We supply palletizing equipment to machine builders, who fit it at the end of their packing lines. They ask for a six-axis cobot on a lifting column, with a gripper for cartons, as one unit that is ready to bolt down.

1. Load at the tool flange 20 kg, gripper included, at a reach of 1,700 mm.
2. Pick closed cartons of porous board from above, up to 12 kg and from 350 x 200 mm. There is no compressed air on site. One leaking spot must not drop a carton, and a missed pick must be reported.
3. Stack to 2,000 mm on 1,200 x 800 mm pallets, long side toward the column, near edge 400 mm from its centre. The arm must be able to swing all round.
4. Arm's mounting face at most 820 mm above the floor when down; travel at least 800 mm, within 12 s.
5. Tool speed 2 m/s at full reach; placing repeats within 0.5 mm.
6. Works beside people: it feels contact at every joint and stops. Stop functions to ISO 10218-1.
7. Floor plate within 600 x 400 mm, bolted to concrete. Whole unit at most 190 kg.
8. Our cabinet gives 48 V at 30 A for the arm, 48 V at 10 A for the lift, 24 V for the gripper, a CAN bus and two stop channels.
9. Tool face ISO 9409-1-50-4-M6, with 24 V and 1.5 A in all for other tools.
10. Arm to IP54; indoor halls, 5 to 40 °C.
11. Two shifts for ten years, with up to 500 full lifts up and down a day.
12. 300 units a year. A mid-priced product: cost matters, but not before reliability.
13. We are a machining and assembly shop. Tools must pay for themselves within a year's output, and moulds must open straight, without slides.

**Design reasoning**

**What the loads come to**

The worst pose is the arm stretched out level. I put the load's centre 150 mm beyond the tool face. At J2, the shoulder's level axis, 20 kg at 1.85 m gives 363 Nm, and the arm's own weight adds about 300 Nm: some 660 Nm. The same moment tips the column. The links of 845 and 734 mm and the hand of 121 mm add up to the 1,700 mm.

**A column that is lower than its own travel**

The brief wants 800 mm of travel from a face no higher than 820 mm. One moving stage would have at most 20 mm left in its guide at the top. A tall mast with a side carriage would stand in the arm's swing. So the column has three nested stages, and two of them move 450 mm each: the face goes from 730 to 1,630 mm.

The stages are elliptical 6063 extrusions; the outer one is 420 x 292 mm. Rails and carriages hide in a channel at each end of the ellipse. A stage's carriages sit 119 mm apart, the most that the stroke leaves on a 648 mm rail. The tipping moment loads each with about 660 / 0.119 / 2 = 2.8 kN, against a rating of 17.8 kN. Double walls or braces beside the channels keep the sections from bending out of round. They cost weight.

Extrusions are neither straight nor exact enough for rails. Each rail is therefore held by a gauge while a bed of epoxy cures under it.

**One motor for both stages**

Two motors would need synchronising. Instead one braked servo rides on a deck under the middle stage. Its pinion turns two meshing gears, each on a 20 x 5 ball screw. One screw climbs through a nut that stands on the foot; the other lifts a nut that hangs from the top plate. Both stages must move alike.

The motor gives 2.4 Nm x 52/40 x 2π / 5 mm x 0.88 = 3,450 N at the middle stage, or 1,725 N at the top. About 116 kg at the top and 30 kg at half speed need 1,290 N. A trapezoidal screw at 35% efficiency would need 4.5 Nm from the motor.

**An arm that folds past itself**

With both links in one plane, the forearm would strike the upper arm on a near carton. So the upper arm's tube stands 222 mm to the side, and the forearm swings out 178 mm the other way to its wrist. J3 can then fold to 160°.

The tube is drawn 6061, 127 mm outside with a 6.35 mm wall. Stress is low: 660 Nm gives 10 MPa where its ends are bored to 115 mm. Stiffness decides, and it bends by 1.3 mrad at most. Its ends are bonded and pinned, and the pin holes at both ends are reamed in one jig, which sets J3 parallel to J2.

**Joints that feel**

Motor current alone would be a poor sense of touch. The gear loses about a fifth of the torque, which at J2 is 130 Nm, or about 76 N at the tool. So each joint has its own torque sensor behind a strain wave gear, with a frameless motor and a spring-applied brake on a hollow shaft.

| Axis | Needed, Nm | Motor x ratio x 0.8, Nm | Gear's average, Nm | Speed |
|---|---|---|---|---|
| J1 | acceleration only | 614 | 819 | 100°/s |
| J2 | 660 | 768 | 819 | 80°/s |
| J3 | 260 | 320 | 451 | 100°/s |
| J4, J5 | 63, 55 | 72 | 108 | 180°/s |
| J6 | off-centre load | 40 | 49 | 180°/s |

J3's gear would not do at J2: its average is 451 Nm. J2's brake holds 7 x 160 = 1,120 Nm.

The sensor is turned from 42CrMo4 and milled to eight thin webs. At J2 they are 10 x 3.5 mm on a 42.5 mm radius: 768 Nm gives 65 MPa of mean shear, or about 400 microstrain; the gauges, in the middle of each web, see somewhat more. A crossed roller bearing round the sensor takes the tipping loads. Twelve M8 screws hold J2's output by friction: 12 x 17 kN x 57 mm x 0.15 = 1,740 Nm, above the gear's peak of 1,147 Nm.

**Skins and housings for 300 a year**

The shoulder milled from solid would start as a block of about 29 kg for a part of about 5 kg. Die casting tools would not pay back at this volume. So the housings are sand cast in A356 and machined only at their seats, joints and holes.

Caps and collars are PC-ABS shells with 2.5 mm walls. They leave the mould straight, and their screw holes are drilled afterwards. Round parts are turned, sheet parts are laser cut, and the small cable brackets are printed in nylon powder, which needs no tool. Gear sets, motors, bearings, brakes, encoders, rails, ball screws and pumps are bought.

**Holding porous cartons without air**

Two electric pumps feed ten 50 mm bellows cups through a fixed 1 mm restrictor over each, so that an open cup costs only about a fifth of the hold. One pipe without restrictors would lose its vacuum at the first open cup. On leaky board I expect 42 to 51% vacuum in the cups. At 65 N a cup at 60%, that holds 450 to 550 N. A switch closes at 45% in the air ways above the restrictors, where a held carton should give 50 to 55%, and reports the pick.

The gripper works out at about 7 kg, mostly its body, plates and pumps. That leaves 13 kg for the carton. A 20 kg carton would overload the flange.

**Cables**

Supply, bus and stop channels run from board to board through the hollow shafts, in torsion wire that is tied at both ends of each joint's tube. Fuses of 10 A after J3 and 2 A after J6 protect the thinner wires.

The gripper's own cable runs outside on straps, because its power would crowd the 10 mm bores of the wrist. This is the weakest part of the layout. Far into the turns it bends tighter than it should, its loops can catch on the head cap or the gripper, and one loop can hang below the cups. A torn cable stops the pumps and drops the carton. So the control must keep every joint within the turns that the cable can follow, at least one whole turn of J1 among them, and the loop at the gripper must be shortened to suit; the limits are to be found by test.

**Assembly and service**

Each joint is built and tested on the bench, then screwed into its housing from behind, followed by its drive board. The lift's drive and cable are fitted in the open on the foot, and the stages are lowered over them. The arm is built upward from the base; then caps and collars close it, and the gripper and its cable come last. A module comes out again the same way. With the lift down, the gears are greased through one plugged port.

**Check against the brief**

1. 20 kg at 1,700 mm: met by calculation, with the load's centre within 150 mm of the tool face. A deep carton held level loads J4 slightly beyond its rating, so the tool stays pointing down.
2. Cartons: met for weight, at 13 kg, and for size, as the ten cups span 301 x 137 mm. Hold with a leaking cup and the switch's level are to be tested on real board.
3. Stacking: met for reach. Placing beside cartons of the same height is to be tested, because the gripper's cable loop can hang below the cups there. The far corner is 1.34 m out; with the tool down the wrist reaches 1.55 m at the top and 1.47 m at a 100 mm carton on the pallet. Swinging all round: missed beside a full stack at 400 mm. Nothing of the column stands above the mounting face, but the upper arm's root sweeps out to almost 400 mm, and the gripper's cable slightly further. With the pallet at 500 mm the root clears the stack, and the far corner, at 1.43 m, is still in reach; the cable's behaviour far into the turn is to be tested. We ask the buyer whether 500 mm will do; until the pallet stands there and the cable has been tested, the control bars every swing of the root or the cable past a stack that reaches up to either.
4. Lift: met, 730 mm down, 900 mm travel, 9 s at 100 mm/s.
5. Speed: met, 2.4 m/s by J2 and 3.0 m/s by J1. Repeatability: to be tested. One step of the 18-bit output encoder is 0.04 mm at full reach; the column's give is unknown and has to be worked out as well.
6. Contact: missed at the lift, to be tested at the arm. The arm's six joints have sensors, but the lift has none. Each of its two ball nuts needs a force sensor that stops the motor, set by test against the rails' friction. Still to be worked out are the sensors' seats between nut and bridge, and their leads to the motor's drive, which moves 450 mm against both nuts. ISO 10218-1: not shown yet. Either stop channel closes the brakes by separate parts, but the circuit is not certified: its performance level must be worked out and assessed before release.
7. Floor plate: met, 492 x 325 mm. Each loaded anchor sees about 660 / 0.275 / 2 = 1.2 kN. Mass: met on estimate, 164 to 180 kg; the first unit must be weighed before it is released.
8. Cabinet: to be tested. J2 draws 28 A at its rated point before the motor's losses, so the control limits the arm to 30 A in all and holds the other axes back then. The lift runs on 6 A; its drive could take 16 A for seconds and is set to 10 A at most.
9. Tool face: met, with 2 A as 1 A on each of two sockets.
10. IP54 and heat: to be tested.
11. Life: met for the ball screws. The lower one carries 1.43 kN: (15.2 / 1.43)³ million turns x 5 mm = 6,000 km, against 1,350 km. Met for the rails too, at (17.8 / 2.8)³ x 50 km = 12,800 km. The lives of the joints' gears and of the pumps are still to be calculated from the duty. Gears and cables are to be tested.
12. Volume: met by the processes chosen. Cost: not costed; the parts list must be priced first.
13. Moulds: met, no slides. Payback: not costed; that must be done before any tool is ordered.

**A lift that cannot feel and a cable that can catch**

The model that follows doesn't yet have the lift's force sensors, the shorter cable loop or the narrower joint limits. All three must be in, and the barred swing and both current limits set in the control, before the first unit is released. The buyer's answer on the pallet's distance is needed by then too; if 500 mm won't do, the arm's root must be made shorter and the gripper's cable led closer to the column.

design.py (build123d, millimetres) builds the pieces and their assembly, and ends with product, the parts list, where each made piece names the folder of its shop programs. Its other words: bodies: what moves as one, the first standing still; joins: how the copies of a body hold; joints: a tree, each at 0 in the pose drawn; stops: copies that meet at the end of a range; couples: gears, screws, belts and cables; order: each copy with the way it comes from, and how far; show: about six seconds of the product at work; stands: false if it is held, hung or bolted down; mounted: what a wall, door or bench holds; yearly: how many are made in a year; spec: the ratings, loads, sizes and flows of such a product; drives: what moves each axis; tools: tool points with their payload; harnesses: wires and cables with their ends, holds and runs, cut to length. Part 1 of 5:

FILE: design.py
"""Six-axis palletizing cobot (20 kg, 1,700 mm) on a three-stage lift column, with a vacuum gripper."""

import math
from collections import defaultdict, namedtuple
from functools import cache
from types import SimpleNamespace

from build123d import *


# ---------------------------------------------------------------- axes and pose
SHOULDER_HEIGHT = 344
UPPER_ARM = 845
FOREARM = 734
HAND = 121
SIDE_OFFSET = 10
TUBE_OFFSET = 222  # arm tube from the J1 axis
FOREARM_SWING = 178  # forearm's end from the J4 axis
BASE_HEIGHT = 220.5
J2_FACE, J3_FACE, J4_FACE, J5_FACE, J6_FACE = 121.5, 109.5, 83.5, 101.5, 93  # output faces from the crossing axis
SEAM = 5  # width of a pale seam
GAP = 0.5  # between links that turn on each other
ANGLE = dict(J1=78, J2=56, J3=92, J4=0, J5=32, J6=-21)  # from the arm standing straight up
LIMIT = dict(J1=360, J2=130, J3=160, J4=360, J5=360, J6=360)
SPEED = dict(J1=100, J2=80, J3=100, J4=180, J5=180, J6=180)
STROKE = 450  # of each of the two moving stages
RISE = 92

# ---------------------------------------------------------------- fits and screws
# Cap screws are 12.9. Every screw in metal goes in with thread locker.
# Those that hold a joint against a casting are 10.9 with a captive hardened washer, and are tightened to 150 MPa under it: 17 kN for an M8.
FIT = 0.04  # play of a pilot, off the shaft
BOND = 0.06  # play of a bonded seat
DIAMOND_GRIP = 0.02  # interference of a diamond pin's shank: p6 in H7
DIAMOND_PLAY = 0.06  # play of a diamond pin's head across its lands, which gives 0.09 each way toward the dowel
SNUG = 0.01  # interference of a ball bearing's turning ring: k5 on a shaft, N7 in a hub
SLIP = 0.02  # play of a bearing or a hub that slides onto its ground seat: g5
NIP, CLAMP_GAP = 0.02, 0.3  # its inner and its outer ring stand so far proud of their seats, so that the screws clamp them
# A crossed roller ring is up to 0.12 narrower than its name. Ring and ground seat are measured, and a shim is picked that gives the nip within 0.005.
SHIM, SHIM_PLAY = 0.2, 0.4  # for a ring of full width; the set runs from 0.15 to 0.35
FLOAT = 0.4  # play of an acetal ring on aluminium, from 0 to 60 C
CORD, CORD_DEPTH, CORD_WIDTH = 1.5, 1.15, 2.1  # an O-ring and its groove: squeezed 21 to 23%
EDGE = 0.5  # lead-in on turned edges
PITCH = {2: 0.4, 2.5: 0.45, 3: 0.5, 4: 0.7, 5: 0.8, 6: 1, 8: 1.25, 10: 1.5, 12: 1.75}
CLEAR = {2: 2.4, 2.5: 2.9, 3: 3.4, 4: 4.5, 5: 5.5, 6: 6.6, 8: 9, 10: 11, 12: 13.5}
HEAD = {2: 3.8, 2.5: 4.5, 3: 5.5, 4: 7, 5: 8.5, 6: 10, 8: 13, 10: 16, 12: 18}
SINK = {2: 4.2, 2.5: 4.8, 3: 6, 4: 7.6, 5: 9.5, 6: 11, 8: 14, 10: 17, 12: 21}
KEY = {2: 1.5, 2.5: 2, 3: 2.5, 4: 3, 5: 4, 6: 5, 8: 6, 10: 8, 12: 10}
WASHER = {3: (6, 0.6), 4: (8, 0.8), 5: (9, 1), 6: (11, 1.6), 8: (15, 1.6), 12: (20, 2)}  # ISO 10673, small series
LENGTHS = (4, 5, 6, 8, 10, 12, 16, 20, 25, 30, 35, 40, 45, 50, 55, 60, 65, 70)
G18, G18_PITCH = 9.73, 0.907  # G1/8, ISO 228

Bolts = namedtuple("Bolts", "m count pcd")
Bearing = namedtuple("Bearing", "bore od width name")
Gear = namedtuple("Gear", "od width pitch_d pilot cup boss boss_height bore ratio average peak grams")  # its greatest average and repeated peak torque
Motor = namedtuple("Motor", "od stack winding gap_d bore torque amps rpm grams")  # phase current at rated torque; speed at 48 V
Brake = namedtuple("Brake", "od length torque grams")
SnapRing = namedtuple("SnapRing", "root od width")
Spoke = namedtuple("Spoke", "width thickness")  # of a torque sensor, at its waist
Pin = namedtuple("Pin", "d length seated shank")  # a locating pin whose shank is thicker than its head

# ---------------------------------------------------------------- joint modules
# A module's z is the depth behind its output face.
# The rear bearing locates the motor shaft both ways; the front one floats against a wave spring.
# The steady bearing carries the cable tube's end in the fixed bracket, so that it turns only as fast as the joint, and the tube bears on nothing that spins.
ARM = SimpleNamespace(  # what J1 to J3 share
    name="large", front=Bearing(50, 65, 7, "6810"), rear=Bearing(30, 42, 7, "6806"), steady=Bearing(20, 27, 4, "6704"), abutment=38, snap=SnapRing(29.2, 33.8, 1.5),
    seal=4, seal_d=58, tube=20, shaft_bore=22, nose=30, tail=27, wave=Bolts(4, 4, 40), keep=4, dowel=5, small=3, post_pcd=70, board=100, encoder=44, lead=6.5, poles=6)
WRIST = SimpleNamespace(  # what J4 to J6 share
    name="small", front=Bearing(30, 37, 4, "6706"), rear=Bearing(20, 27, 4, "6704"), steady=Bearing(12, 18, 4, "6701"), abutment=24.5, snap=SnapRing(19.4, 22.9, 1.2),
    seal=3, seal_d=35, tube=14, shaft_bore=15.5, nose=20, tail=18, wave=Bolts(2.5, 4, 25), keep=2.5, dowel=3, small=2.5, post_pcd=38, board=76, encoder=24, lead=3.4, poles=2)
EFFICIENCY = 0.8  # of a strain wave gear
SPIGOT = 2  # length of a pilot
NOSE = 3  # of the motor shaft, in the wave generator
FLAT, DISC_PLAY = 0.8, 0.1  # depth of the two flats on which the brake's disc slides, and its play
GROOVE_PLAY = 0.1  # of a snap ring
RING_FACE = 0.7  # clamp ring behind the output face
RING_LAP = 1.5  # clamp ring over the output bearing
PLATE_SPIGOT, PLATE_RIM = 7.5, 2.5  # end plate in and behind the motor case
PLATE_SCREW = 4.6  # its radial screws from the case's end
SPRING = 1  # wave spring as fitted
POST = 14  # standoffs of the drive board
BOARD = 1.6
BRACKET, BRACKET_WALL = 4, 1.4
BRACKET_PLAY = 0.3  # round the steady bearing: epoxy fills it and cures with the bracket screwed down, so that the tube is held where it stands
TUBE_WALL = 2
TONGUE, SHORT_TONGUE = 10, 5  # of the cable tube, for a tie; J6's ends at the tool board
TUBE_COLLAR, TUBE_COLLAR_RIM, TUBE_SCREW = 2, 7, 2.5  # by which the cable tube is screwed to the output flange
TRACK, RING_HUB, SET_SCREW, SET_SCREW_ANGLE = 3, 3.5, (2, 3), 270  # width of an encoder ring and of its hub, whose wall is as thick as the screw is long
TAIL, TAIL_FLAT = 7.5, 0.3  # the motor shaft's ground end, which passes right through its encoder ring, and the flat on it for the set screw
READER, READER_ANGLE, READER_HOLES, READER_GRIP = (8.5, 16, 11.5), 52, 12, 5
HEAT_X, HEAT_WIDTH, HEAT_LAND, HEAT_LEG, HEAT_SCREW = -22.6, 15.88, 38, 8, 4.4  # the bridge under a large drive's transistors
HEAT_GAP, HEAT_PAD = 1, 1.25  # over it, and the pad in that gap: squeezed 20%
BRAKE_LEAD_ANGLE = 280
SENSOR_BOARD, SENSOR_BOARD_BORE, SENSOR_BOARD_PCD, SENSOR_BOARD_T = 44.5, 21, 29, 1
GAUGE, STIFFENER, STIFFENER_D = 0.2, 0.8, 33  # the gauge foil; on the hub it is thicker, and holds the board clear of the spokes
# All the torque passes eight thin shear webs. At rated torque their gauges see 420 to 500 microstrain, or about 1 mV/V.
SPOKES, SPOKE_ROOT, WINDOW_STEP = 8, 0.8, 0.1  # their number; the radius at which they meet hub and rim; the groove behind them is so much wider than the windows, a side
POTTING = 2.5  # soft rubber fills the windows and lies so deep behind the webs: it keeps the grease in the gear, and carries no torque
PLUG_WINDOW, PLUG_WINDOW_R = 10, 16.5  # in the output flange, over the sensor's socket


def module(**sizes):
    """A module's sizes, with the depth at which each of its parts begins."""
    m = SimpleNamespace(**sizes)
    m.bearing_end = m.flange + m.bearing.width
    m.cup_z = m.bearing_end + m.shoulder
    m.web_z = m.cup_z - m.web
    m.spline_z = m.cup_z + m.gear.cup
    m.case_z = m.spline_z + m.gear.width
    m.seat_z = m.case_z + m.case_flange
    m.recess_z = m.case_z + SPIGOT + GAP
    m.front_z = m.recess_z + m.kit.seal + SPRING
    m.stack_z = m.front_z + m.kit.front.width + 1 + m.motor.winding
    m.plate_z = m.stack_z + m.motor.stack + m.motor.winding + 1
    m.brake_z = m.plate_z + PLATE_SPIGOT + PLATE_RIM
    m.back_z = m.brake_z + m.brake.length
    m.rear_z = m.brake_z - m.kit.rear.width + NIP
    m.tail_z = m.back_z + GAP
    m.track_z = m.tail_z + TAIL + GAP
    m.board_z = m.back_z + POST
    m.top_z = m.board_z + BOARD
    m.lead_r = round((m.motor.od + m.motor.gap_d) / 4)
    return m


SIZE_45 = module(  # a high-torque gear set
    size=45, kit=ARM, drive="large", bearing=Bearing(130, 160, 15, "46.7 kN"), flange=12, flange_d=140, seal_d=152, pilot=90, shell=186, clamp=Bolts(6, 12, 173), output=Bolts(8, 12, 114),
    link=12, rim=98, web=12.5, spoke=Spoke(10, 3.5), shoulder=4, gear=Gear(155, 19, 114, 122, 31, 72, 4, 32, 160, 819, 1147, 2300), mount=Bolts(8, 12, 140), hub=Bolts(12, 8, 54), case=124, case_flange=10,
    seat=12, motor=Motor(115, 34, 6.5, 87, 72, 6, 24, 2130, 1750), brake=Brake(88, 17, 7, 640))
FAST_WINDING = SIZE_45.motor._replace(torque=4.8, rpm=2670)  # J1 lifts no weight: its motor has four fifths of the turns, for 100 deg/s
SIZE_40 = module(
    size=40, kit=ARM, drive="medium", bearing=Bearing(110, 135, 12, "24.1 kN"), flange=10, flange_d=118, seal_d=128, pilot=76, shell=152, clamp=Bolts(4, 8, 142), output=Bolts(8, 8, 96),
    link=10, rim=82, web=10.5, spoke=Spoke(8, 2.2), shoulder=4, gear=Gear(135, 17, 102, 108, 29, 64, 6, 32, 160, 451, 647, 1700), mount=Bolts(6, 12, 120), hub=Bolts(10, 8, 48), case=108, case_flange=10,
    seat=12, motor=Motor(100, 16, 6, 76, 62, 2.5, 13, 2700, 720), brake=Brake(80, 16, 3, 470))
SIZE_25 = module(
    size=25, kit=WRIST, drive="small", bearing=Bearing(70, 100, 13, "27.7 kN"), flange=8, flange_d=78, seal_d=92, pilot=50, shell=115, clamp=Bolts(3, 16, 106.5), output=Bolts(4, 8, 62),
    link=7, rim=54, web=8, spoke=Spoke(4.5, 1.5), shoulder=3, gear=Gear(85, 10, 63.5, 67, 22, 40, 3, 20, 100, 108, 157, 420), mount=Bolts(4, 8, 75), hub=Bolts(6, 8, 30), case=66, case_flange=7,
    seat=6, motor=Motor(60, 18, 4, 43, 33, 0.9, 5, 3000, 260), brake=Brake(54, 15, 1.2, 200))
SIZE_20 = module(
    size=20, kit=WRIST, drive="small", bearing=Bearing(60, 76, 8, "8.7 kN"), flange=6, flange_d=65, seal_d=72, pilot=46, shell=87, clamp=Bolts(2.5, 8, 80.5), output=Bolts(3, 8, 53),
    link=5, rim=46, web=5, spoke=Spoke(4, 1.1), shoulder=3, gear=Gear(70, 7.5, 51, 54, 21, 32, 3.5, 18, 100, 49, 82, 270), mount=Bolts(3, 8, 62), hub=Bolts(4, 8, 25), case=55.5, case_flange=6,
    seat=6, motor=Motor(50, 16, 3.5, 35, 26, 0.5, 3, 3000, 160), brake=Brake(46, 14, 0.6, 125))

# ---------------------------------------------------------------- housings
# A housing's z runs from its seam to its cap, and its branch points along x.
# rows: z, least x, greatest x, half width. branch: x, radius. dome: x and z of its crown, slant, radius, edge radius.
# cut: height and slant of the cap's seam. screws: angle and height of each pair of the cap's screws. stand: output face before the mouth.
# draw: slant at which the cap leaves its mould and its housing. land: wall under the cap's screws. blend: radius between barrel and branch.
STOCK = 2  # cast on for machining
COVER = 2.5  # wall of caps and collars
SIDE_COVER, SIDE_COVER_X = 2, -6
COVER_PLAY = 0.3
GASKET, FOAM = 1, 1.5  # gap under a cap, and the foam in it: squeezed 33%
# A cap's screws go into four lugs that are moulded on it and reach into the casting. A thin rib ties each to the wall, so that the skin doesn't sink.
LUG_WIDTH, LUG_THICKNESS, LUG_END, LUG_RIB = 6, 3, 4, 1  # at the screw; its tip lies so far past it
COVER_SCREW = (2.2, 14)
PLUG = 4  # length of the rubber plugs in the key holes
DRAFT = 0.5
GATE = (1.4, 4, 1.8)  # a flat on each moulding's rim
SHOULDER = SimpleNamespace(
    rows=((0, -101, 101, 101), (65, -105, 101, 103), (130, -106, 94, 99), (195, -97, 77, 86), (270, -70, 41, 56)), dome=(-27, 246, 20, 260, 8), wall=7,
    branch_z=SHOULDER_HEIGHT - BASE_HEIGHT - GAP, branch=((12, 92), (65, 97), (J2_FACE, 99)), cut=(155, 51), screws=((135, 46), (88, 141)), draw=14, land=9.5, blend=8, module=None, carries=SIZE_45)
ROOT = SimpleNamespace(
    rows=((0, -99, 99, 99), (70, -102, 101, 102), (140, -103, 99, 101), (210, -89, 84, 87), (285, -50, 46, 50)), dome=(-9, 262, 16, 220, 20), wall=7,
    branch_z=TUBE_OFFSET - J2_FACE - SEAM, branch=((20, 91), (80, 88), (133, 81)), cut=(166, 25), screws=((136, 120), (58, 180)), draw=2, land=9.5, blend=8, module=SIZE_45, stand=SEAM, carries=None)
HEAD_HOUSING = SimpleNamespace(
    rows=((0, -80, 80, 80), (70, -80, 84, 83), (140, -72, 83, 79), (210, -49, 62, 58), (285, -6, 24, 19)), dome=(6, 245, 22, 260, 14), wall=5.5,
    branch_z=TUBE_OFFSET - SIDE_OFFSET - J3_FACE - SEAM, branch=((14, 75), (65, 80), (112, 81)), cut=(157, 22), screws=((130, 126), (60, 165)), draw=0, land=9, blend=8, module=SIZE_40, stand=SEAM, carries=None)
ELBOW = SimpleNamespace(
    rows=((0, -67, 67, 67), (50, -70, 69, 70), (100, -71, 67, 69), (150, -62, 53, 58), (200, -40, 29, 36)), dome=(-9, 185, 14, 260, 7), wall=7,
    branch_z=J4_FACE - GAP, branch=((8, 52), (58, 71), (J3_FACE, 80)), cut=(133, 28), screws=((135, 96), (72, 133)), draw=0, land=9.5, blend=6, module=SIZE_25, stand=GAP, carries=SIZE_40)
WRIST_HOUSING = SimpleNamespace(
    rows=((0, -63, 63, 63), (45, -64, 64, 64), (90, -64, 64, 64), (135, -59, 56, 58), (185, -38, 32, 37)), dome=(-2, 167, 7, 220, 16), wall=5,
    branch_z=FOREARM_SWING - J5_FACE - SEAM, branch=((10, 59), (50, 61), (92, 60)), cut=(116, 26), screws=((135, 84), (72, 114)), draw=0, land=7, blend=6, module=SIZE_25, stand=SEAM, carries=None)
HAND_HOUSING = SimpleNamespace(
    rows=((0, -46, 46, 46), (45, -52, 50, 52), (90, -56, 48, 53), (135, -54, 38, 47), (188, -35, 9, 24)), dome=(-15, 173, 14, 200, 4), wall=6,
    branch_z=66, branch=((6, 40), (52, 56), (J5_FACE, 63)), cut=(107, 25), screws=((135, 77), (50, 111)), draw=14, land=9, blend=5, module=SIZE_20, stand=J6_FACE - 66, carries=SIZE_25)
# The wrist's branch swells toward the cap, so that its flank runs straight from collar to crown: x, least z, greatest z, half width.
WRIST_FLANK = ((6, 13, 161, 60), (35, 11, 165, 62), (64, 11, 154, 61), (92, WRIST_HOUSING.branch_z - 60, WRIST_HOUSING.branch_z + 60, 60))
LIGHT_DECK, LID_D, LID_LEDGE, LIGHT_BOARD, LIGHT_BOARD_PCD = 16, 100, 3, 90, 50
LID_FLAT = LID_D / 2 - 1.1  # a flat on the lid's edge keeps its gate clear of the light ring
LID_BOSS = (5.8, 2.4)  # outside and bore
KEY_DECK, KEYPAD_D, KEY_BOARD, KEY_BOARD_PCD, KEY_PCD, KEY_D = 8, 48, 47, 34, 27, 10

# ---------------------------------------------------------------- base, tube, forearm, flange
BASE_R, FOOT_R, FOOT_H, BASE_WALL = 101, 129, 22, 8
FLARE = ((FOOT_R, FOOT_H), (117, 52), (106, 85), (BASE_R, 120))
FOOT_BOLTS = Bolts(12, 4, 226)
FOOT_PIN, LINK_PIN, FOREARM_PIN = (8, 20, 11), (5, 12, 6), (5, 10, 5.5)  # diameter, length and seated length of the locating pins
POCKET_R, POCKET_FLOOR, POCKET_ARCH, POCKET_TOP, POCKET_FLANK = 15, 20, 81, 92, 47
BASE_MOUTH, BASE_LID, BASE_LID_SEAT, BASE_LID_BOLTS = 178, 204, 4, Bolts(3, 4, 192)
SHEET = 1.52
SOCKET_X, SOCKET_Z, SOCKET_FLAT, SOCKET_HOLES, SOCKET_BODY, SOCKET_LENGTH = 115, 39, 31, 30, 27, 26  # size 3A rectangular connector
HOOD_LENGTH, BOOT_LENGTH, BOOT_D = 44, 50, 28
GUIDE_EYE = (14, 8)  # bore and cord of the tool cable's eye
TUBE_D, TUBE_BORE = 127, 114.3
TUBE_SEAT, TUBE_LAP, TUBE_PIN, TUBE_PIN_Z = 115, 60, (8, 12), 18  # each end is bored, bonded on its spigot and pinned under the collar
COLLAR = 42
TUBE_FLANGE_D, TUBE_FLANGE, TUBE_PILOT, TUBE_BOLTS = 154, 10, 116, Bolts(6, 12, 140)  # a straight driver passes along the tube
TUBE_LENGTH = UPPER_ARM - ROOT.branch[-1][0] - HEAD_HOUSING.branch[-1][0] - 2 * TUBE_FLANGE
ARM_COLLAR = ((81, 0), (76, 21), (66, COLLAR))
WRIST_COLLAR = ((60, 0), (55.5, 22), (44.5, 45))
FOREARM_DISC, FOREARM_HUB, FOREARM_BOLTS = 6, 108, Bolts(4, 8, 123)
FOREARM_START = J4_FACE + SEAM - GAP + FOREARM_DISC
FOREARM_END = FOREARM - WRIST_HOUSING.branch[-1][0]
FOREARM_ROWS = ((FOREARM_START, 0, 67, 67), (170, 4, 60, 59), (250, 21, 54, 52), (330, 59, 48, 48), (410, 110, 44, 46), (490, 155, 42, 43), (565, 176, 41.5, 41.5), (FOREARM_END - 4, FOREARM_SWING, 41, 41))  # z, y, half sizes
FOREARM_WALL = 5.5
WRIST_FLANGE_D, WRIST_FLANGE, WRIST_BOLTS, WRIST_PASSAGE, WRIST_NECK = 112, 10, Bolts(5, 8, 100), 72, 86
FLANGE_D, FLANGE_ROOM, FLANGE_FLAT, FLANGE_SOCKET_Z = 92, 64, 43, 104
SOCKET_NOSE = 7
GLOW_RING, GLOW_BORE, GLOW_LEAD_R, GLOW_LEAD_ANGLE = 5, 84, 39, 90
TOOL_PLATE, TOOL_PLATE_BOLTS = 10, Bolts(4, 6, 77)
TOOL_SPIGOT, TOOL_SPIGOT_BORE, TOOL_PLATE_PIN = 3.5, 60, 4  # a ring centres the tool plate in the flange body, and a dowel sets its angle
TOOL_BOLTS, TOOL_PILOT, TOOL_PILOT_H, TOOL_RECESS, TOOL_DOWEL = Bolts(6, 4, 50), 63, 3, 31.5, 6  # ISO 9409-1-50-4-M6
TOOL_BOARD, TOOL_BOARD_PCD, TOOL_BOARD_POST = 62, 55, 4
TOOL_PAD, TOOL_PAD_ANGLES = (7, 13, 5), (157.5, 247.5)  # soft pads between the output's screws lead the 24 V converter's heat into the flange body: squeezed 20%

# ---------------------------------------------------------------- gripper
COUPLING, COUPLING_D, COUPLING_RIM, COUPLING_BOLTS = 32, 84, (90, 6), Bolts(5, 4, 70)
GRIPPER_L, GRIPPER_W, GRIPPER_H, GRIPPER_R, GRIPPER_LID = 344, 162, 51, 10, 4.76
GRIPPER_OFFSET = 12  # its middle, beside the tool's axis
GRIPPER_WALL, GRIPPER_FLOOR, CUP_PLATE = 8, 10, 6.35
CUP_GRID = (62, 84, 5, 2)
# Porous board leaks 3 l/min a cup. Against that two pumps of 36 l/min keep the ten cups at 42 to 51% vacuum: 450 to 550 N, at least 2.3 times the payload.
# Each cup draws through a fixed restrictor, which passes 9 l/min at most, so that an open cup costs only a fifth of the hold. Ports that a small carton leaves free are plugged.
# The switch closes at 45% in the air ways, which only enough seated cups to hold 300 N can reach: a carton gives 50 to 55%, free air 17%.
RESTRICTOR, RESTRICTOR_BORE = 12, 1
AIR_WAY, PORT = (6.35, 2.5), 6  # width and depth of the grooves that lead to the cups; bore under each unit
PLATE_CORD, PLATE_GROOVE, PLATE_SEAL = 2.5, (3.175, 1.9), (290, 120, 15)  # the O-ring round them, squeezed 24%
PUMP, PUMP_X, VALVE, VALVE_X, SWITCH, SWITCH_X = (112, 120, 40), 98, (40, 22, 30), 17, (24, 16, 18), -24
PUMP_HOLES = 90  # between a pump's screws, which stand over solid floor, 11 clear of every groove
GRIPPER_PIN_AMPS = 6  # of the four power pins in its M12 socket
AIR_UNITS = ((PUMP, PUMP_X), (PUMP, -PUMP_X), (VALVE, VALVE_X), (SWITCH, SWITCH_X))

# ---------------------------------------------------------------- lift column; heights with both stages down
Stage = namedtuple("Stage", "a b floor floor_half mouth_half channel_wall bottom top")  # half axes; its channel; its ends
PLATE = 19.05
FOOT_PLATE, ANCHORS, DRAIN_PCD = (492, 325), (440, 275), 260
DECK_Z = 25
DECK_TOP = DECK_Z + PLATE
OUTER = Stage(210, 146, 202, 35, 35, 12.5, PLATE, 684)
MIDDLE = Stage(191, 127, 164, 26, 37, 12.5, DECK_TOP, 694)
INNER = Stage(174, 110, 126, 28, 42, 9.5, DECK_TOP + 2, 712)
STAGE_WALL, CHANNEL_SIDE, BOSS_R, BOSS_ANGLES = 4, 8, 7.5, (36, 70)
# Beside its channels a stage has a double wall, or the inner one a brace, so that the carriages' loads do not bend it out of round.
BOX_DEPTH, BOX_END, BOX_CELLS, BRACE = 15, 53, ((22, 31), (41, 49)), ((123, 31), (90, 92))  # angles along the ellipse; ends of the brace
GREASE_PORT = 12  # with the lift down, a lance reaches the gears through all three stages
RIM, RIM_PROUD, RIM_PLAY = 6, 1.5, 0.8
TOP_PLATE, TOP_LIP, TOP_LIP_PROUD, TOP_LIP_R = 18, 8, 4, 2
LIFT_HEIGHT = INNER.top + TOP_PLATE
STRIP = 0.61
RAIL_LENGTH, RAIL_W, RAIL_H, RAIL_PITCH, GUIDE_H = 648, 20, 17.5, 60, 30
# A gauge holds each pair of rails straight, parallel and square to the stage's foot while their beds of epoxy cure, which take up the extrusion's bow, twist and size.
RAIL_GROOVE, RAIL_BED, RAIL_SINK = 23, 1.5, (11.5, 5)
CARRIAGE_SLOT, CARRIAGE_PLAY, CARRIAGE_THREAD = 1.5, 0.5, 6  # both carriages of a side sit in one milled slot, and their countersunk screws centre them
CARRIAGE_L, CARRIAGE_BLOCK, CARRIAGE_W, CARRIAGE_HOLES = 77.5, 50.5, 44, (36, 32)
RAIL_SEAT = OUTER.floor - MIDDLE.floor + CARRIAGE_SLOT - GUIDE_H  # from a channel's floor to its rail
GEAR_MODULE, GEAR_TEETH, PINION_TEETH, GEAR_FACE, GEAR_HUB, BACKLASH = 1.5, 52, 40, 15, 27, 0.12
LOWER_X = -4  # the screw that lifts the middle stage
UPPER_X = LOWER_X + GEAR_MODULE * GEAR_TEETH
SERVO_X = LOWER_X - GEAR_MODULE * (GEAR_TEETH + PINION_TEETH) / 2
SCREW_D, LEAD, JOURNAL, NUT_D, NUT_L, NUT_FLANGE, NUT_BOLTS = 20, 5, 15, 36, 51, 10, Bolts(6, 4, 47)
THRUST, RETAINER, RETAINER_BOLTS = Bearing(JOURNAL, 35, 15.9, "3202"), 5, Bolts(5, 4, 48)
LOCK_NUT = (24, 6.7)  # its face of 21 covers the 3202's abutment of 19.4
# A ball nut must stand square within 1 in 2,000. Its bridge and the rods' seats are faced, and its two rods are faced and paired within 0.03: 1 in 4,000.
ROD_D, ROD_L, ROD_Y, BRIDGE = 22.225, 572.5, 60, 15
ROD_SEAT_D, ROD_SEAT = 28, 18  # spot faces in the foot plate, and their height
BRIDGE_TOP = ROD_SEAT + ROD_L + BRIDGE
SLEEVE_LIP, STOP_WASHER = 3, 5
SHOULDER_Z = DECK_TOP + GEAR_HUB + SLEEVE_LIP
SCREW_TOP = BRIDGE_TOP + NUT_FLANGE
STOP_SLEEVE = SCREW_TOP - NUT_L - STROKE - SHOULDER_Z
SERVO, SERVO_L, SERVO_FLANGE, SERVO_SHAFT, SERVO_BOLTS, STOOL = 80, 170, 8, 19, Bolts(6, 4, 90), 50
SERVO_PILOT, SERVO_SHAFT_L, PINION_SEAT = (70, 3), 35, 3.5  # from the motor's flange
GEAR_ROOM = (GEAR_MODULE * (GEAR_TEETH + 4), GEAR_HUB + 3)
PINION_L = STOOL - PINION_SEAT - GEAR_HUB + GEAR_FACE
SERVO_TORQUE, LIFT_SPEED = 2.4, 100
CABLE_Y, CABLE_ARM_X, CABLE_ARM = 78, 44, 3.04  # the lift motor's cable
ROBOT_CABLE, TOOL_CABLE = 11.5, 6.5
LOOP_CLIPS = {"Robot cable": (ROBOT_CABLE, 630, 0), "Tool cable": (TOOL_CABLE, 655, 180)}  # cable, height and turn of the clips at the back of the outer stage
CLIP_W, CLIP_TAB, CLIP_WALL = 12, 1.6, 2.5

# ---------------------------------------------------------------- nets of the sockets, from pin 1 on
MOTOR_PINS, BRAKE_PINS, ENCODER_PINS = ("U", "V", "W") * 2, ("STOP1", "BRAKE"), ("+5V", "GND", "CLK", "MOTOR_POS", "JOINT_POS", "GND")
SENSOR_PINS, LAMP_PINS, KEY_PINS = ("+3V3", "GND", "SCL", "SDA"), ("+5V", "GND", "LAMP"), ("+3V3", "GND", "KEYS")
TERMINAL_PINS = ("W", "V", "U")  # the large motors' screw terminals
TOOL_BUS_PINS = ("+48V", "GND", "CANH", "CANL")


def trunk_pins(kit):
    return ("+48V",) * kit.poles + ("CANH", "STOP1") + ("GND",) * kit.poles + ("CANL", "STOP2")


def outlet_pins(m):
    """J3's board hands the wrist a fused BUS; a small board also has a fused VIN, which J6's hands to the tool board."""
    return {"large": trunk_pins(ARM), "medium": tuple(net.replace("+48V", "BUS") for net in trunk_pins(WRIST)),
            "small": ("+48V", "+48V", "CANH", "STOP1", "VIN", "GND", "GND", "CANL", "STOP2", "GND")}[m.drive]


def tool_pins(socket):
    return tuple({"+24V": f"+24V_{socket}", "GND": net}.get(net, f"{socket}_{net}") for net in ("IN1", "OUT1", "OUT2", "OUT3", "+24V", "IN3", "IN2", "GND"))


UP = (Align.CENTER, Align.CENTER, Align.MIN)
DOWN = (Align.CENTER, Align.CENTER, Align.MAX)
FLIP = Rot(180, 0, 0)

# ================================================================ features
Holes = namedtuple("Holes", "places d depth kind through sink pitch", defaults=("plain", True, None, None))
FEATURES = SimpleNamespace(outline=None, gate=None, holes=[], grooves=[])  # the turned outline, the gate, the holes and the grooves of what has been built, for its programs


def polar(r, angle, z=0):
    return (r * math.cos(math.radians(angle)), r * math.sin(math.radians(angle)), z)


def frame(origin, z, x):
    return Location(Plane(origin, x_dir=x, z_dir=z))


def circle(count, pcd, z=0, start=0, way=1, on=Location()):
    """Places on a bolt circle. Their z points out of the work: up, or with way = -1 down."""
    return [on * Pos(polar(pcd / 2, start + 360 * k / count, z)) * (FLIP if way < 0 else Location()) for k in range(count)]


def ring_of(bolts, z=0, steps=0, way=1, on=Location()):
    return circle(bolts.count, bolts.pcd, z, steps * 360 / bolts.count, way, on)


def sunk(places, depth):
    return [place * Pos(0, 0, -depth) for place in places]


def clearance(places, m, depth, counterbore=0):
    return Holes(places, CLEAR[m], depth, sink=(SINK[m], counterbore) if counterbore else None)


def countersunk(places, m, depth, below=0.2):
    return Holes(places, CLEAR[m], depth, "countersunk", sink=(2.24 * m + 2 * below, 0))


def tapped(places, m, depth, through=False, pitch=None):
    return Holes(places, m, depth, "tapped", through, None, pitch or PITCH[m])


def reamed(places, d, depth, through=False):
    return Holes(places, d, depth, "reamed", through)


def pilot_drill(h):
    """Diameter and full depth of the drill that goes first."""
    d = round(h.d - h.pitch + 0.001, 2 if h.d < 3 else 1) if h.kind == "tapped" else h.d - 0.2 if h.kind == "reamed" else h.d
    return d, h.depth + (0 if h.through else 2 * h.pitch if h.kind == "tapped" else 1 if h.kind == "reamed" else 0)


def hole_body(h):
    d, depth = pilot_drill(h)
    mouth = [(h.d / 2, 0)]
    if h.sink:
        wide, deep = h.sink[0] / 2, h.sink[1]
        mouth = [(wide, 1.5), (wide, -deep), (h.d / 2, -deep)] if deep else [(wide + 0.8, 0.8), (h.d / 2, h.d / 2 - wide)]
    core = [(d / 2, -h.depth), (d / 2, -depth)] if depth > h.depth else []
    with BuildPart() as body:
        with BuildSketch(Plane.XZ):
            Polygon((0, mouth[0][1]), *mouth, (h.d / 2, -h.depth), *core, (0, -depth - (0 if h.through else 0.3 * d)), align=None)
        revolve(axis=Axis.Z)
    return body.part


def drill(*groups):
    """Cuts patterns of holes in the piece that is being built."""
    for h in groups:
        body = hole_body(h)
        with Locations(*h.places):
            add(body, mode=Mode.SUBTRACT)
        FEATURES.holes.append(h)


def broken(points, edge):
    """An outline with its square outside corners chamfered."""
    corners = [Vector(p) for p in points]
    sense = sum(a.cross(b).Z for a, b in zip(corners, corners[1:] + corners[:1]))
    out = []
    for a, b, c in zip(corners[-1:] + corners, corners, corners[1:] + corners[:1]):
        u, v = (b - a).normalized(), (c - b).normalized()
        size = min(edge, 0.34 * (b - a).length, 0.34 * (c - b).length)
        out += [b - u * size, b + v * size] if size > 0.15 and b.X > 0 and u.cross(v).Z * math.copysign(1, sense) > 0.99 else [b]
    return [(p.X, p.Y) for p in out]


def spin(points, mode=Mode.ADD, on=Location(), edge=0):
    """Revolves an outline of (diameter, z) about the z of a place."""
    plane = Plane(on)
    outline = broken([(d / 2, z) for d, z in points], edge)
    with BuildSketch(Plane(plane.origin, x_dir=plane.x_dir, z_dir=-plane.y_dir)) as section:
        Polygon(*outline, align=None)
    revolve(section.sketch, Axis(plane.origin, plane.z_dir), mode=mode)
    return outline


def turn(*points):
    """The turned body of the piece that is being built, with lead-ins on its edges."""
    FEATURES.outline = spin(points, edge=EDGE)


def groove(d, root, z, width):
    """A ring's groove in a shaft or a bore of the turned body."""
    spin(band(root, d + (d - root) / 2, z, z + width), Mode.SUBTRACT)
    FEATURES.grooves.append((d, root, z, width))


def gate_pad(skin, parting, side, shift=0):
    """A small flat on a moulding's rim, where its gate is cut off."""
    rim = section(skin, parting.offset(0.3), mode=Mode.PRIVATE).face().outer_wire()
    tip = max((rim @ (k / 200) for k in range(200)), key=Vector(side).dot)
    FEATURES.gate = frame(tip, parting.z_dir, side) * Pos(0.2, shift, -0.3)
    with Locations(FEATURES.gate):
        Box(*GATE, align=(Align.MAX, Align.CENTER, Align.MIN))


def band(bore, od, z0, z1):
    return (bore, z0), (od, z0), (od, z1), (bore, z1)


# ================================================================ standard parts
def make_screw(standard, m, length):
    with BuildPart() as screw:
        head = {"ISO4762": lambda: [(HEAD[m], 0), (HEAD[m], 0.9 * m), (HEAD[m] - 0.2 * m, m)],
                "ISO10642": lambda: [(m, -0.62 * m), (2.24 * m, 0)],
                "ISO7050": lambda: [(m, -0.45 * m), (1.9 * m, 0)],
                "ISO7380": lambda: [(1.9 * m, 0), (1.9 * m, 0.08 * m), (1.5 * m, 0.35 * m), (0.85 * m, 0.55 * m)],
                "TAPPING": lambda: [(1.9 * m, 0), (1.9 * m, 0.48 * m), (1.25 * m, 0.83 * m)]}[standard]()
        top = head[-1][1]
        tip = [(0.2 * m, -length), (m, 0.8 * m - length)] if standard in ("TAPPING", "ISO7050") else [(0.8 * m, -length), (m, 0.1 * m - length)]
        spin([(0, -length), *tip, *([(m, 0)] if top else []), *head, (0, top)])
        with BuildSketch(Plane.XY.offset(top)):
            RegularPolygon((KEY[m] if standard == "ISO4762" else 0.64 * m) / 2, 6, major_radius=False)
        extrude(amount=-0.4 * m, mode=Mode.SUBTRACT)
    return screw.part


def make_washer_screw(m, length):
    """A cap screw with a captive washer, whose underside is at z = 0."""
    d, thickness = WASHER[m]
    with BuildPart() as screw:
        Cylinder(d / 2, thickness, align=UP)
        with Locations((0, 0, thickness)):
            add(make_screw("ISO4762", m, length))
    return screw.part


def make_set_screw():
    m, length = SET_SCREW
    with BuildPart() as screw:
        spin(band(0, m, -length, 0), edge=0.3)
        with BuildSketch():
            RegularPolygon(0.45, 6, major_radius=False)
        extrude(amount=-0.6 * m, mode=Mode.SUBTRACT)
    return screw.part


def make_snap_ring(kit):
    with BuildPart() as ring:
        spin(band(kit.snap.root, kit.snap.od, 0, kit.snap.width))
        Box(kit.snap.od, 3, 3 * kit.snap.width, align=(Align.MIN, Align.CENTER, Align.CENTER), mode=Mode.SUBTRACT)
    return ring.part


def make_diamond_pin(d, length, seated, shank=None):
    """Its head bears on two lands only, which face along y."""
    with BuildPart() as pin:
        Cylinder(((shank or d) + DIAMOND_GRIP) / 2, seated, align=UP)
        with BuildSketch():
            Circle((d - DIAMOND_PLAY) / 2)
            Polygon((0.4 * d, 0), (0, 0.8 * d), (-0.4 * d, 0), (0, -0.8 * d), mode=Mode.INTERSECT)
        extrude(amount=length)
    return pin.part


def make_ring(bore, od, length):
    """A dowel, plug, spacer or wave spring."""
    with BuildPart() as ring:
        spin(band(bore, od, 0, length), edge=0.3)
    return ring.part


def make_o_ring(bore):
    with BuildPart() as ring:
        Torus((bore + CORD) / 2, CORD / 2)
    return ring.part


def make_bearing_ring(b, outer):
    pitch, mid, roller = (b.bore + b.od) / 2, b.width / 2, (b.od - b.bore) / 10
    seat, race = (b.od, pitch + 0.2) if outer else (b.bore, pitch - 0.2)
    with BuildPart() as ring:
        spin([(race, 0), (seat, 0), (seat, b.width), (race, b.width), (race, mid + roller), (race + 2 * roller, mid), (race, mid - roller)], edge=EDGE)
    return ring.part


def make_lip_seal(bore, od, width):
    heel = (bore + od) / 2
    with BuildPart() as seal:
        spin([(heel, 0), (od, 0), (od, width), (od - 1, width), (heel + 0.6, 0.4 * width), (bore + 0.8, width), (bore, width), (bore, width - 0.6)])
    return seal.part


def make_output_seal(m):
    return make_lip_seal(m.flange_d, m.seal_d, m.kit.seal + 1)


def make_motor_seal(kit):
    return make_lip_seal(kit.front.bore, kit.seal_d, kit.seal)


def make_tube_seal(kit):
    return make_lip_seal(kit.tube, kit.nose, kit.seal)


def make_wave_spring(kit):
    return make_ring((kit.front.bore + kit.front.od) / 2 + 1, kit.front.od - 0.2, SPRING)


def set_screw_place(bore, z):
    return radial(bore / 2 + SET_SCREW[1], SET_SCREW_ANGLE, z + RING_HUB / 2)


def make_encoder_ring(bore, od, track, hub_z):
    """A magnetic track beside a hub with a set screw."""
    with BuildPart() as ring:
        spin(band(bore, od, *track))
        spin(band(bore, bore + 2 * SET_SCREW[1], hub_z, hub_z + RING_HUB))
        with Locations(set_screw_place(bore, hub_z)):
            Hole(SET_SCREW[0] / 2, SET_SCREW[1] + 1)
    return ring.part


def make_motor_encoder_ring(kit):
    return make_encoder_ring(kit.tail, kit.encoder, (RING_HUB, TAIL), 0)


def make_output_encoder_ring(kit):
    """The steady bearing's inner ring stands on the nose of its hub."""
    bore = kit.steady.bore
    with BuildPart() as ring:
        add(make_encoder_ring(bore, kit.encoder, (0, TRACK), TRACK))
        spin(band(bore, bore + 2, TRACK + RING_HUB, POST + BOARD - TAIL - 2 * GAP))
    return ring.part


def make_heat_pad():
    with BuildPart() as pad:
        Box(HEAT_WIDTH - 1, HEAT_LAND - 1, HEAT_PAD, align=UP)
    return pad.part


def make_tool_board_pad():
    with BuildPart() as pad:
        Box(*TOOL_PAD, align=UP)
    return pad.part


def make_standoff(kit):
    with BuildPart() as post:
        with BuildSketch():
            RegularPolygon((kit.small + 2.5) / 2, 6, major_radius=False)
        extrude(amount=POST)
        Cylinder(kit.small / 2, 5, align=DOWN)
        with Locations((0, 0, POST)):
            Hole(kit.small / 2, 7)
    return post.part


# ================================================================ joint modules
def keep_places(m, z, way):
    """Two screws that hold the output flange until the link is on."""
    return circle(2, m.output.pcd, z, 180 / m.output.count, way)


def dowel_place(m, z=0, way=1, on=Location()):
    return circle(1, m.output.pcd, z, 90 + 180 / m.output.count, way, on)


def output_pin(m):
    """The diamond pin that clocks a link on the output's pilot. It stands on the sensor, and its shank doesn't pass the link's hole, so that it is captive."""
    return Pin(m.kit.dowel, m.flange + m.kit.dowel + 1, m.flange - GAP, m.kit.dowel + 1)


def case_places(m, z):
    """Two screws that hold motor and gear together until the module is in its link."""
    return circle(2, m.mount.pcd, z, 90)


def radial(r, angle, z):
    return frame(polar(r, angle, z), polar(1, angle), (0, 0, 1))


def plate_places(m, d):
    return [radial(d / 2, angle, m.plate_z + PLATE_SPIGOT - PLATE_SCREW) for angle in (30, 150, 270)]


def brake_places(m, z):
    return circle(3, m.kit.post_pcd, z, 90)


def post_places(kit, z):
    return circle(3, kit.post_pcd, z)


def heat_leg(m):
    """How far the heat bridge's legs stand from its middle, to clear the brake."""
    return math.ceil(math.sqrt((m.brake.od / 2 + GAP) ** 2 - HEAT_X ** 2))


def heat_shoulder(m):
    return m.brake.length + POST - 5


def heat_places(m, z):
    return circle(2, 2 * heat_leg(m) + HEAT_LEG, z, 90, on=Pos(HEAT_X - HEAT_SCREW, 0, 0)) if m.kit is ARM else []


def tube_places(kit, z):
    return circle(2, kit.tube + TUBE_COLLAR_RIM + 1, z, 90, -1)


def reader_place(m):
    return Rot(0, 0, READER_ANGLE) * Pos(m.kit.encoder / 2 + GAP + READER[0] / 2, 0, m.back_z)


def reader_holes(z):
    return circle(2, READER_HOLES, z, 90)


def window_arc(m):
    """Radius, width and angle of each window between the sensor's spokes."""
    r, width = (m.rim + m.gear.boss) / 4, (m.rim - m.gear.boss) / 2 - 1.5
    return r, width, 360 / SPOKES - 2 * math.degrees(math.asin((width + m.spoke.width) / (2 * r)))


def sensor_relief(m):
    """A ring groove from the gear's side that thins the spokes to webs, and the windows between them."""
    (r, width, span), floor = window_arc(m), m.web_z + m.spoke.thickness
    with BuildPart() as relief:
        with BuildSketch(Plane.XZ) as channel:
            with Locations((r, floor)):
                Rectangle(width + 2 * WINDOW_STEP, m.web, align=(Align.CENTER, Align.MIN))
            fillet(channel.vertices(), SPOKE_ROOT)
        revolve(axis=Axis.Z)
        with BuildSketch(Plane.XY.offset(m.web_z)):
            for k in range(SPOKES):
                with BuildLine(mode=Mode.PRIVATE):
                    path = CenterArc((0, 0), r, 360 * (k + 0.5) / SPOKES - span / 2, span)
                SlotArc(path.edge(), width)
        extrude(amount=m.spoke.thickness + 2 * SPOKE_ROOT)
    return relief.part


def make_sensor_potting(m):
    with BuildPart() as potting:
        add(sensor_relief(m))
        split(bisect_by=Plane.XY.offset(m.web_z + m.spoke.thickness + POTTING), keep=Keep.BOTTOM)
    return potting.part


def make_bearing_shim(m):
    return make_ring(m.bearing.bore + SHIM_PLAY, m.flange_d, SHIM)


def sensor_shoulder(m):
    return m.bearing_end + SHIM - NIP


def make_torque_sensor(m):
    seat, shoulder, nose, bore = m.bearing.bore - SLIP, sensor_shoulder(m), m.gear.bore - FIT, m.kit.tube + 0.3
    with BuildPart() as sensor:
        turn((m.rim, m.flange), (seat, m.flange), (seat, shoulder), (m.flange_d, shoulder), (m.flange_d, m.cup_z), (nose, m.cup_z),
             (nose, m.cup_z + SPIGOT), (bore, m.cup_z + SPIGOT), (bore, m.web_z), (m.rim, m.web_z))
        add(sensor_relief(m), mode=Mode.SUBTRACT)
        groove(bore, m.kit.tube + 2 * CORD_DEPTH, m.web_z + (m.web - CORD_WIDTH) / 2, CORD_WIDTH)
        drill(tapped(ring_of(m.output, m.flange, way=-1), m.output.m, m.cup_z - m.flange, True),
              tapped(keep_places(m, m.flange, -1), m.kit.keep, 2 * m.kit.keep + 2),
              tapped(ring_of(m.hub, m.web_z, 0.5, -1), m.hub.m, m.web, True),
              tapped(circle(2, SENSOR_BOARD_PCD, m.web_z, 90, -1), 2, min(m.web, 5), m.web <= 5))
    return sensor.part


def make_gauge_foil(m):
    """Two bridges of shear gauges, each on every second spoke, on a carrier that leads them under the amplifier.
    Each web has a crossed pair, which cancels its growth with heat; the converters read the temperature for the rest."""
    with BuildPart() as foil:
        with BuildSketch():
            with PolarLocations(0, 4, 0, 180):
                Rectangle(m.rim - 2, 3)
        extrude(amount=GAUGE)
        Cylinder(STIFFENER_D / 2, STIFFENER, align=UP)
        Hole(SENSOR_BOARD_BORE / 2 + 0.5)
        with PolarLocations(SENSOR_BOARD_PCD / 2, 2, 90):
            Hole(CLEAR[2] / 2)
    return foil.part


def make_output_flange(m):
    pilot, rim, back = m.pilot - FIT, m.rim - FIT, m.flange + RING_LAP
    with BuildPart() as flange:
        turn((m.kit.tube, -SPIGOT), (pilot, -SPIGOT), (pilot, 0), (m.flange_d, 0), (m.flange_d, m.flange), (rim, m.flange), (rim, back), (m.kit.tube, back))
        drill(clearance(ring_of(m.output, way=-1), m.output.m, m.flange),
              clearance(keep_places(m, 0, -1), m.kit.keep, m.flange, m.kit.keep + 0.5),
              reamed(dowel_place(m, way=-1), output_pin(m).shank, m.flange, True), tapped(tube_places(m.kit, -SPIGOT), TUBE_SCREW, 2 * TUBE_SCREW),
              Holes(circle(1, 2 * PLUG_WINDOW_R, -SPIGOT, 180, -1), PLUG_WINDOW, back + SPIGOT))
    return flange.part


def shell_groove(m):
    """Root diameter and start of the O-ring's groove, where the shell lies in its link. The clamp ring or the circular spline closes it."""
    return (m.gear.od - 2 * CORD_DEPTH, m.spline_z - CORD_WIDTH) if m is SIZE_20 else (m.shell - 2 * FIT - 2 * CORD_DEPTH, m.flange + RING_LAP + CLAMP_GAP)


def make_shell_o_ring(m):
    return make_o_ring(shell_groove(m)[0])


def make_gear_shell(m):
    front, waist, od, (root, groove) = m.flange + RING_LAP + CLAMP_GAP, m.cup_z + 2, m.shell - 2 * FIT, shell_groove(m)
    body = [(od, waist), (m.gear.od, waist + 0.44 * (m.shell - m.gear.od))]
    if m is SIZE_20:
        outside = [(od, front), *body, (m.gear.od, groove), (root, groove), (root, m.spline_z)]
    else:
        outside = [(root, front), (root, front + CORD_WIDTH), (od, front + CORD_WIDTH), *body, (m.gear.od, m.spline_z)]
    with BuildPart() as shell:
        turn((m.bearing.od, front), *outside, (m.gear.pilot, m.spline_z), (m.gear.pilot, waist), (m.seal_d, waist - 1), (m.seal_d, m.bearing_end), (m.bearing.od, m.bearing_end))
        drill(tapped(ring_of(m.clamp, front, way=-1), m.clamp.m, 2 * m.clamp.m + 3.5),
              tapped(ring_of(m.mount, m.spline_z, 0.5), m.mount.m, 2 * m.mount.m + 1),
              tapped(case_places(m, m.spline_z), m.kit.keep, 2 * m.kit.keep + 3))
    return shell.part


def make_clamp_ring(m):
    back, od = m.flange + RING_LAP, m.shell - 2 * FIT
    with BuildPart() as ring:
        turn((m.seal_d, RING_FACE), (od, RING_FACE), (od, back), (m.bearing.od + 0.1, back), (m.bearing.od + 0.1, m.flange), (m.seal_d, m.flange))
        drill(clearance(ring_of(m.clamp, RING_FACE, way=-1), m.clamp.m, back - RING_FACE, m.clamp.m + 0.3))
    return ring.part


def make_circular_spline(m):
    g, pilot = m.gear, m.gear.pilot - FIT
    with BuildPart() as ring:
        spin([(g.pitch_d + 0.2, -SPIGOT), (pilot, -SPIGOT), (pilot, 0), (g.od, 0), (g.od, g.width), (pilot, g.width), (pilot, g.width + SPIGOT), (g.pitch_d + 0.2, g.width + SPIGOT)], edge=EDGE)
        drill(clearance(ring_of(m.mount, g.width, 0.5), m.mount.m, g.width), clearance(case_places(m, g.width), m.kit.keep, g.width))
    return ring.part


def make_flexspline(m):
    g, boss, wall = m.gear, m.gear.boss_height, m.gear.pitch_d / 80
    od, end = g.pitch_d - 0.4, g.cup + g.width
    with BuildPart() as cup:
        spin([(g.bore, 0), (g.boss, 0), (g.boss, 1), (od - 5, 1), (od - 1, 3), (od - 1, g.cup - 1), (od, g.cup), (od, end), (od - 1 - 2 * wall, end),
              (od - 1 - 2 * wall, 3 + wall / 2), (od - 5 - wall, 1 + wall), (g.boss, 1 + wall), (g.boss, boss), (g.bore, boss)], edge=EDGE)
        drill(clearance(ring_of(m.hub, boss, 0.5), m.hub.m, boss))
    return cup.part


def make_wave_generator(m):
    g = m.gear
    od, race, hub = g.pitch_d * 0.975 - 1.8, 0.82 * g.pitch_d, NOSE + m.kit.seal
    with BuildPart() as plug:
        spin([(m.kit.nose, g.width - hub), (0.66 * od, g.width - hub), (0.66 * od, 0), (od, 0), (od, g.width), (m.kit.nose, g.width)], edge=EDGE)
        spin(band(race - 3, race + 3, 0, 2), Mode.SUBTRACT)  # between the races of its thin bearing
        drill(clearance(ring_of(m.kit.wave, g.width), m.kit.wave.m, hub))
    return plug.part


def make_motor_case(m):
    front, end = m.kit.front, m.plate_z + PLATE_SPIGOT
    ledge, boss_end, coil = m.front_z - SPRING, m.front_z + front.width, m.motor.od - 3
    with BuildPart() as case:
        turn((m.gear.pilot, m.case_z), (m.gear.od - FIT, m.case_z), (m.gear.od - FIT, m.seat_z), (m.case, m.seat_z), (m.case, end), (m.motor.od + BOND, end),
             (m.motor.od + BOND, m.stack_z), (coil, m.stack_z), (coil, boss_end), (front.od + SLIP, boss_end), (front.od + SLIP, ledge), (m.kit.seal_d, ledge),
             (m.kit.seal_d, m.recess_z), (m.gear.pilot, m.recess_z))
        drill(clearance(ring_of(m.mount, m.case_z, 0.5, -1), m.mount.m, m.case_flange),
              countersunk(case_places(m, m.seat_z), m.kit.keep, m.case_flange),
              countersunk(plate_places(m, m.case), 3, (m.case - m.motor.od) / 2 + 0.5))
    return case.part


def across_flats(kit):
    return kit.rear.bore - 2 * FLAT


def flats_start(m):
    return m.brake_z + 2 * m.kit.snap.width

def make_motor_shaft(m):
    kit, front, rear = m.kit, m.kit.front.bore + SNUG, m.kit.rear.bore + SNUG
    nose, collar, seat, stub, tail = kit.nose - FIT, kit.front.bore + 3, m.motor.bore - BOND, kit.rear.bore - DISC_PLAY, kit.tail - SLIP
    collar_z, end = m.front_z + kit.front.width, m.tail_z + TAIL
    shoulder = [(collar, m.stack_z - 2), (seat + 4, m.stack_z - 2), (seat + 4, m.stack_z)] if seat + 3 > collar else [(collar, m.stack_z)]
    with BuildPart() as shaft:
        turn((kit.shaft_bore, m.case_z - NOSE), (nose, m.case_z - NOSE), (nose, m.case_z), (front, m.case_z), (front, collar_z), (collar, collar_z), *shoulder,
             (seat, m.stack_z), (seat, m.stack_z + m.motor.stack), (kit.rear.bore + 3, m.stack_z + m.motor.stack), (kit.rear.bore + 3, m.rear_z), (rear, m.rear_z),
             (rear, m.brake_z + GAP), (stub, m.brake_z + 2 * GAP), (stub, m.tail_z), (tail, m.tail_z), (tail, end), (kit.shaft_bore, end))
        groove(rear, kit.snap.root, m.brake_z, kit.snap.width + GROOVE_PLAY)
        flats = [radial((across_flats(kit) - DISC_PLAY) / 2, angle, flats_start(m)) for angle in (90, 270)]
        with Locations(*flats, radial(kit.tail / 2 - TAIL_FLAT, SET_SCREW_ANGLE, m.tail_z)):
            Box(end, stub, 1, align=(Align.MIN, Align.CENTER, Align.MIN), mode=Mode.SUBTRACT)
        drill(tapped(ring_of(kit.wave, m.case_z, way=-1), kit.wave.m, 1.6 * kit.wave.m + 1.5))
    return shaft.part


def make_end_plate(m):
    """The brake clamps the rear bearing's outer ring in it."""
    rear, spigot, rim, thickness = m.kit.rear, m.motor.od, m.plate_z + PLATE_SPIGOT, PLATE_SPIGOT + PLATE_RIM
    with BuildPart() as plate:
        turn((m.kit.abutment, m.plate_z), (spigot, m.plate_z), (spigot, rim), (m.case, rim), (m.case, m.brake_z), (rear.od, m.brake_z), (rear.od, m.rear_z), (m.kit.abutment, m.rear_z))
        drill(tapped(brake_places(m, m.brake_z) + heat_places(m, m.brake_z), m.kit.small, thickness, True), tapped(plate_places(m, spigot), 3, 7.5),
              Holes(circle(1, 2 * m.lead_r, m.brake_z, 180), m.kit.lead + 1, thickness))
    return plate.part


def make_heat_bridge(m):
    """Stands on the end plate, astride the brake, and leads the heat of the drive's transistors into the motor case. Its y is the module's z."""
    inner, under, shoulder, top = heat_leg(m), m.brake.length + GAP, heat_shoulder(m), m.brake.length + POST - HEAT_GAP
    with BuildPart() as bridge:
        with BuildSketch():
            Polygon((0, under), (inner, under), (inner, 0), (inner + HEAT_LEG, 0), (inner + HEAT_LEG, shoulder), (HEAT_LAND / 2 + 3, shoulder), (HEAT_LAND / 2, top), (0, top), align=None)
            mirror(about=Plane.YZ)
        extrude(amount=HEAT_WIDTH)
        drill(clearance([frame((side * (inner + HEAT_LEG / 2), shoulder, HEAT_SCREW), (0, 1, 0), (1, 0, 0)) for side in (1, -1)], m.kit.small, shoulder))
    return bridge.part


def make_stator(m):
    with BuildPart() as stack:
        spin(band(m.motor.gap_d, m.motor.od, 0, m.motor.stack), edge=0.4)
    return stack.part


def make_windings(m):
    """Both end windings, and the sleeved leads as far as the back of the end plate."""
    motor = m.motor
    with BuildPart() as coils:
        for z in (-motor.winding, motor.stack):
            spin(band(motor.gap_d + 2, motor.od - 5, z, z + motor.winding), edge=0.8)
        with Locations((-m.lead_r, 0, motor.stack + 1)):
            Cylinder(m.kit.lead / 2, m.brake_z - m.stack_z - motor.stack, align=UP)
    return coils.part


def make_rotor(m):
    with BuildPart() as rotor:
        spin(band(m.motor.bore, m.motor.gap_d - 1.2, 0, m.motor.stack), edge=0.4)
    return rotor.part


def make_brake(m):
    kit, b = m.kit, m.brake
    with BuildPart() as brake:
        spin(band(kit.abutment, b.od, m.brake_z, m.back_z), edge=0.3)
        spin(band(kit.rear.bore, kit.post_pcd - 5, m.brake_z + 2, m.brake_z + 5), Mode.SUBTRACT)  # the disc runs between plate and armature
        spin(band(b.od - 1, b.od + 1, m.brake_z + 2, m.brake_z + 5), Mode.SUBTRACT)
        with Locations((-m.lead_r - 2, 0, m.brake_z)):  # way for the motor's leads
            Cylinder(kit.lead / 2 + 3, b.length, align=UP, mode=Mode.SUBTRACT)
        drill(clearance(brake_places(m, m.back_z), kit.small, b.length, b.length - 10))
        with Locations(*post_places(kit, m.back_z)):
            Hole(kit.small / 2, 6)
        with Locations(*[reader_place(m) * place for place in reader_holes(0)]):
            Hole(1, 6)
    return brake.part


def make_brake_disc(m):
    """It slides on the shaft's flats, so that the armature can press it onto the plate."""
    bore, hub, disc, z = m.kit.rear.bore, m.kit.rear.bore + 3, m.kit.post_pcd - 6, m.brake_z
    with BuildPart() as rotor:
        spin([(bore, z + 2.15), (disc, z + 2.15), (disc, z + 4.85), (hub, z + 4.85), (hub, z + 13), (bore, z + 13)], edge=0.4)
        with Locations(*[radial(across_flats(m.kit) / 2, angle, z + 8) for angle in (90, 270)]):
            Box(9, 10, 1, align=UP)
    return rotor.part


def make_encoder_reader():
    with BuildPart() as reader:
        Box(*READER, align=UP)
        chamfer(reader.edges().filter_by(Axis.Z), 1)
        drill(clearance(reader_holes(READER[2]), 2, READER[2], READER[2] - READER_GRIP))
    return reader.part


TUBE_FLAT = PLUG_WINDOW / 2 + GAP - PLUG_WINDOW_R  # the tube's collar stops short of the window


def make_cable_tube(m):
    kit, face, end = m.kit, -SPIGOT - TUBE_COLLAR, m.top_z + BRACKET
    od, tail, bore, collar, tip = kit.tube - SLIP, kit.steady.bore - SLIP, kit.tube - 2 * TUBE_WALL, kit.tube + 2 * TUBE_COLLAR_RIM, face - tongue(m)
    neck = [(od, m.track_z), (tail, m.track_z)] if tail < od else []
    with BuildPart() as tube:
        turn((bore, tip), (kit.tube, tip), (kit.tube, face), (collar, face), (collar, -SPIGOT), (od, -SPIGOT), *neck, (tail, end), (bore, end))
        for x, length in ((TUBE_FLAT, tongue(m) + TUBE_COLLAR), (bore / 4, tongue(m))):
            with Locations((x, 0, tip)):
                Box(collar, collar, length, align=(Align.MAX, Align.CENTER, Align.MIN), mode=Mode.SUBTRACT)
        drill(clearance(tube_places(kit, face), TUBE_SCREW, TUBE_COLLAR))
    return tube.part


def tongue(m):
    return SHORT_TONGUE if m is SIZE_20 else TONGUE


def make_cable_bracket(kit):
    """The steady bearing's housing on three arms, with a post to tie the harness to."""
    seat = (kit.steady.od + BRACKET_PLAY) / 2
    foot, inner = seat + 0.2, kit.tube / 4
    with BuildPart() as bracket:
        with BuildSketch():
            Circle(seat + BRACKET_WALL)
            with PolarLocations(kit.post_pcd / 4, 3):
                SlotCenterToCenter(kit.post_pcd / 2, 6.5)
            Circle(seat, mode=Mode.SUBTRACT)
            with PolarLocations(kit.post_pcd / 2, 3):
                Circle(CLEAR[kit.small] / 2, mode=Mode.SUBTRACT)
        extrude(amount=BRACKET)
        with BuildSketch(Plane.XZ):
            Polygon((foot, 1), (foot + 4, 1), (foot + 3, BRACKET + 3.3), (inner, BRACKET + 3.3), (inner, BRACKET + 0.6), (foot, BRACKET + 0.6), align=None)
        extrude(amount=3, both=True)
        with Locations((inner, 0, BRACKET + 1)):
            Box(2.5, 4, 6, align=(Align.MIN, Align.CENTER, Align.MIN))
    return bracket.part


def round_board(d, bore, count, pcd, hole, start=0, thickness=BOARD):
    with BuildPart() as board:
        with BuildSketch():
            Circle(d / 2)
            if bore:
                Circle(bore / 2, mode=Mode.SUBTRACT)
            with PolarLocations(pcd / 2, count, start):
                Circle(hole / 2, mode=Mode.SUBTRACT)
        extrude(amount=thickness)
    return board.part


def make_drive_board(kit):
    return round_board(kit.board, kit.steady.bore + 2 * SET_SCREW[1] + 2, 3, kit.post_pcd, kit.small + 0.2)


def make_sensor_board():
    return round_board(SENSOR_BOARD, SENSOR_BOARD_BORE, 2, SENSOR_BOARD_PCD, 2.2, 90, SENSOR_BOARD_T)


def make_light_board():
    return round_board(LIGHT_BOARD, 0, 2, LIGHT_BOARD_PCD, 3.2, 90)


def make_key_board():
    return round_board(KEY_BOARD, 0, 2, KEY_BOARD_PCD, 2.7, 90)


def make_tool_board():
    return round_board(TOOL_BOARD, 18, 2, TOOL_BOARD_PCD, 2.2, 22.5)


def make_seam_ring(h):
    """Lies captive in the groove between two links."""
    with BuildPart() as ring:
        turn(*band(h.module.shell - 2 * FIT + FLOAT, 2 * h.rows[0][3], FLOAT, SEAM))
    return ring.part


# ================================================================ housings and covers
def slanted(x, z, slant):
    """A plane that leans away from the branch."""
    return Plane(Pos(x, 0, z) * Rot(0, -slant, 0))


def seam_plane(h):
    return slanted(0, *h.cut)


def crown_plane(h):
    return slanted(*h.dome[:3])


def branch_face(h):
    return frame((h.branch[-1][0], 0, h.branch_z), (1, 0, 0), (0, 0, 1))


def row_at(h, z):
    weights = [math.prod((z - other[0]) / (row[0] - other[0]) for other in h.rows if other is not row) for row in h.rows]
    return [sum(w * row[k] for w, row in zip(weights, h.rows)) for k in (1, 2, 3)]


def key_hole(h):
    return WASHER[h.carries.output.m][0] + 0.5
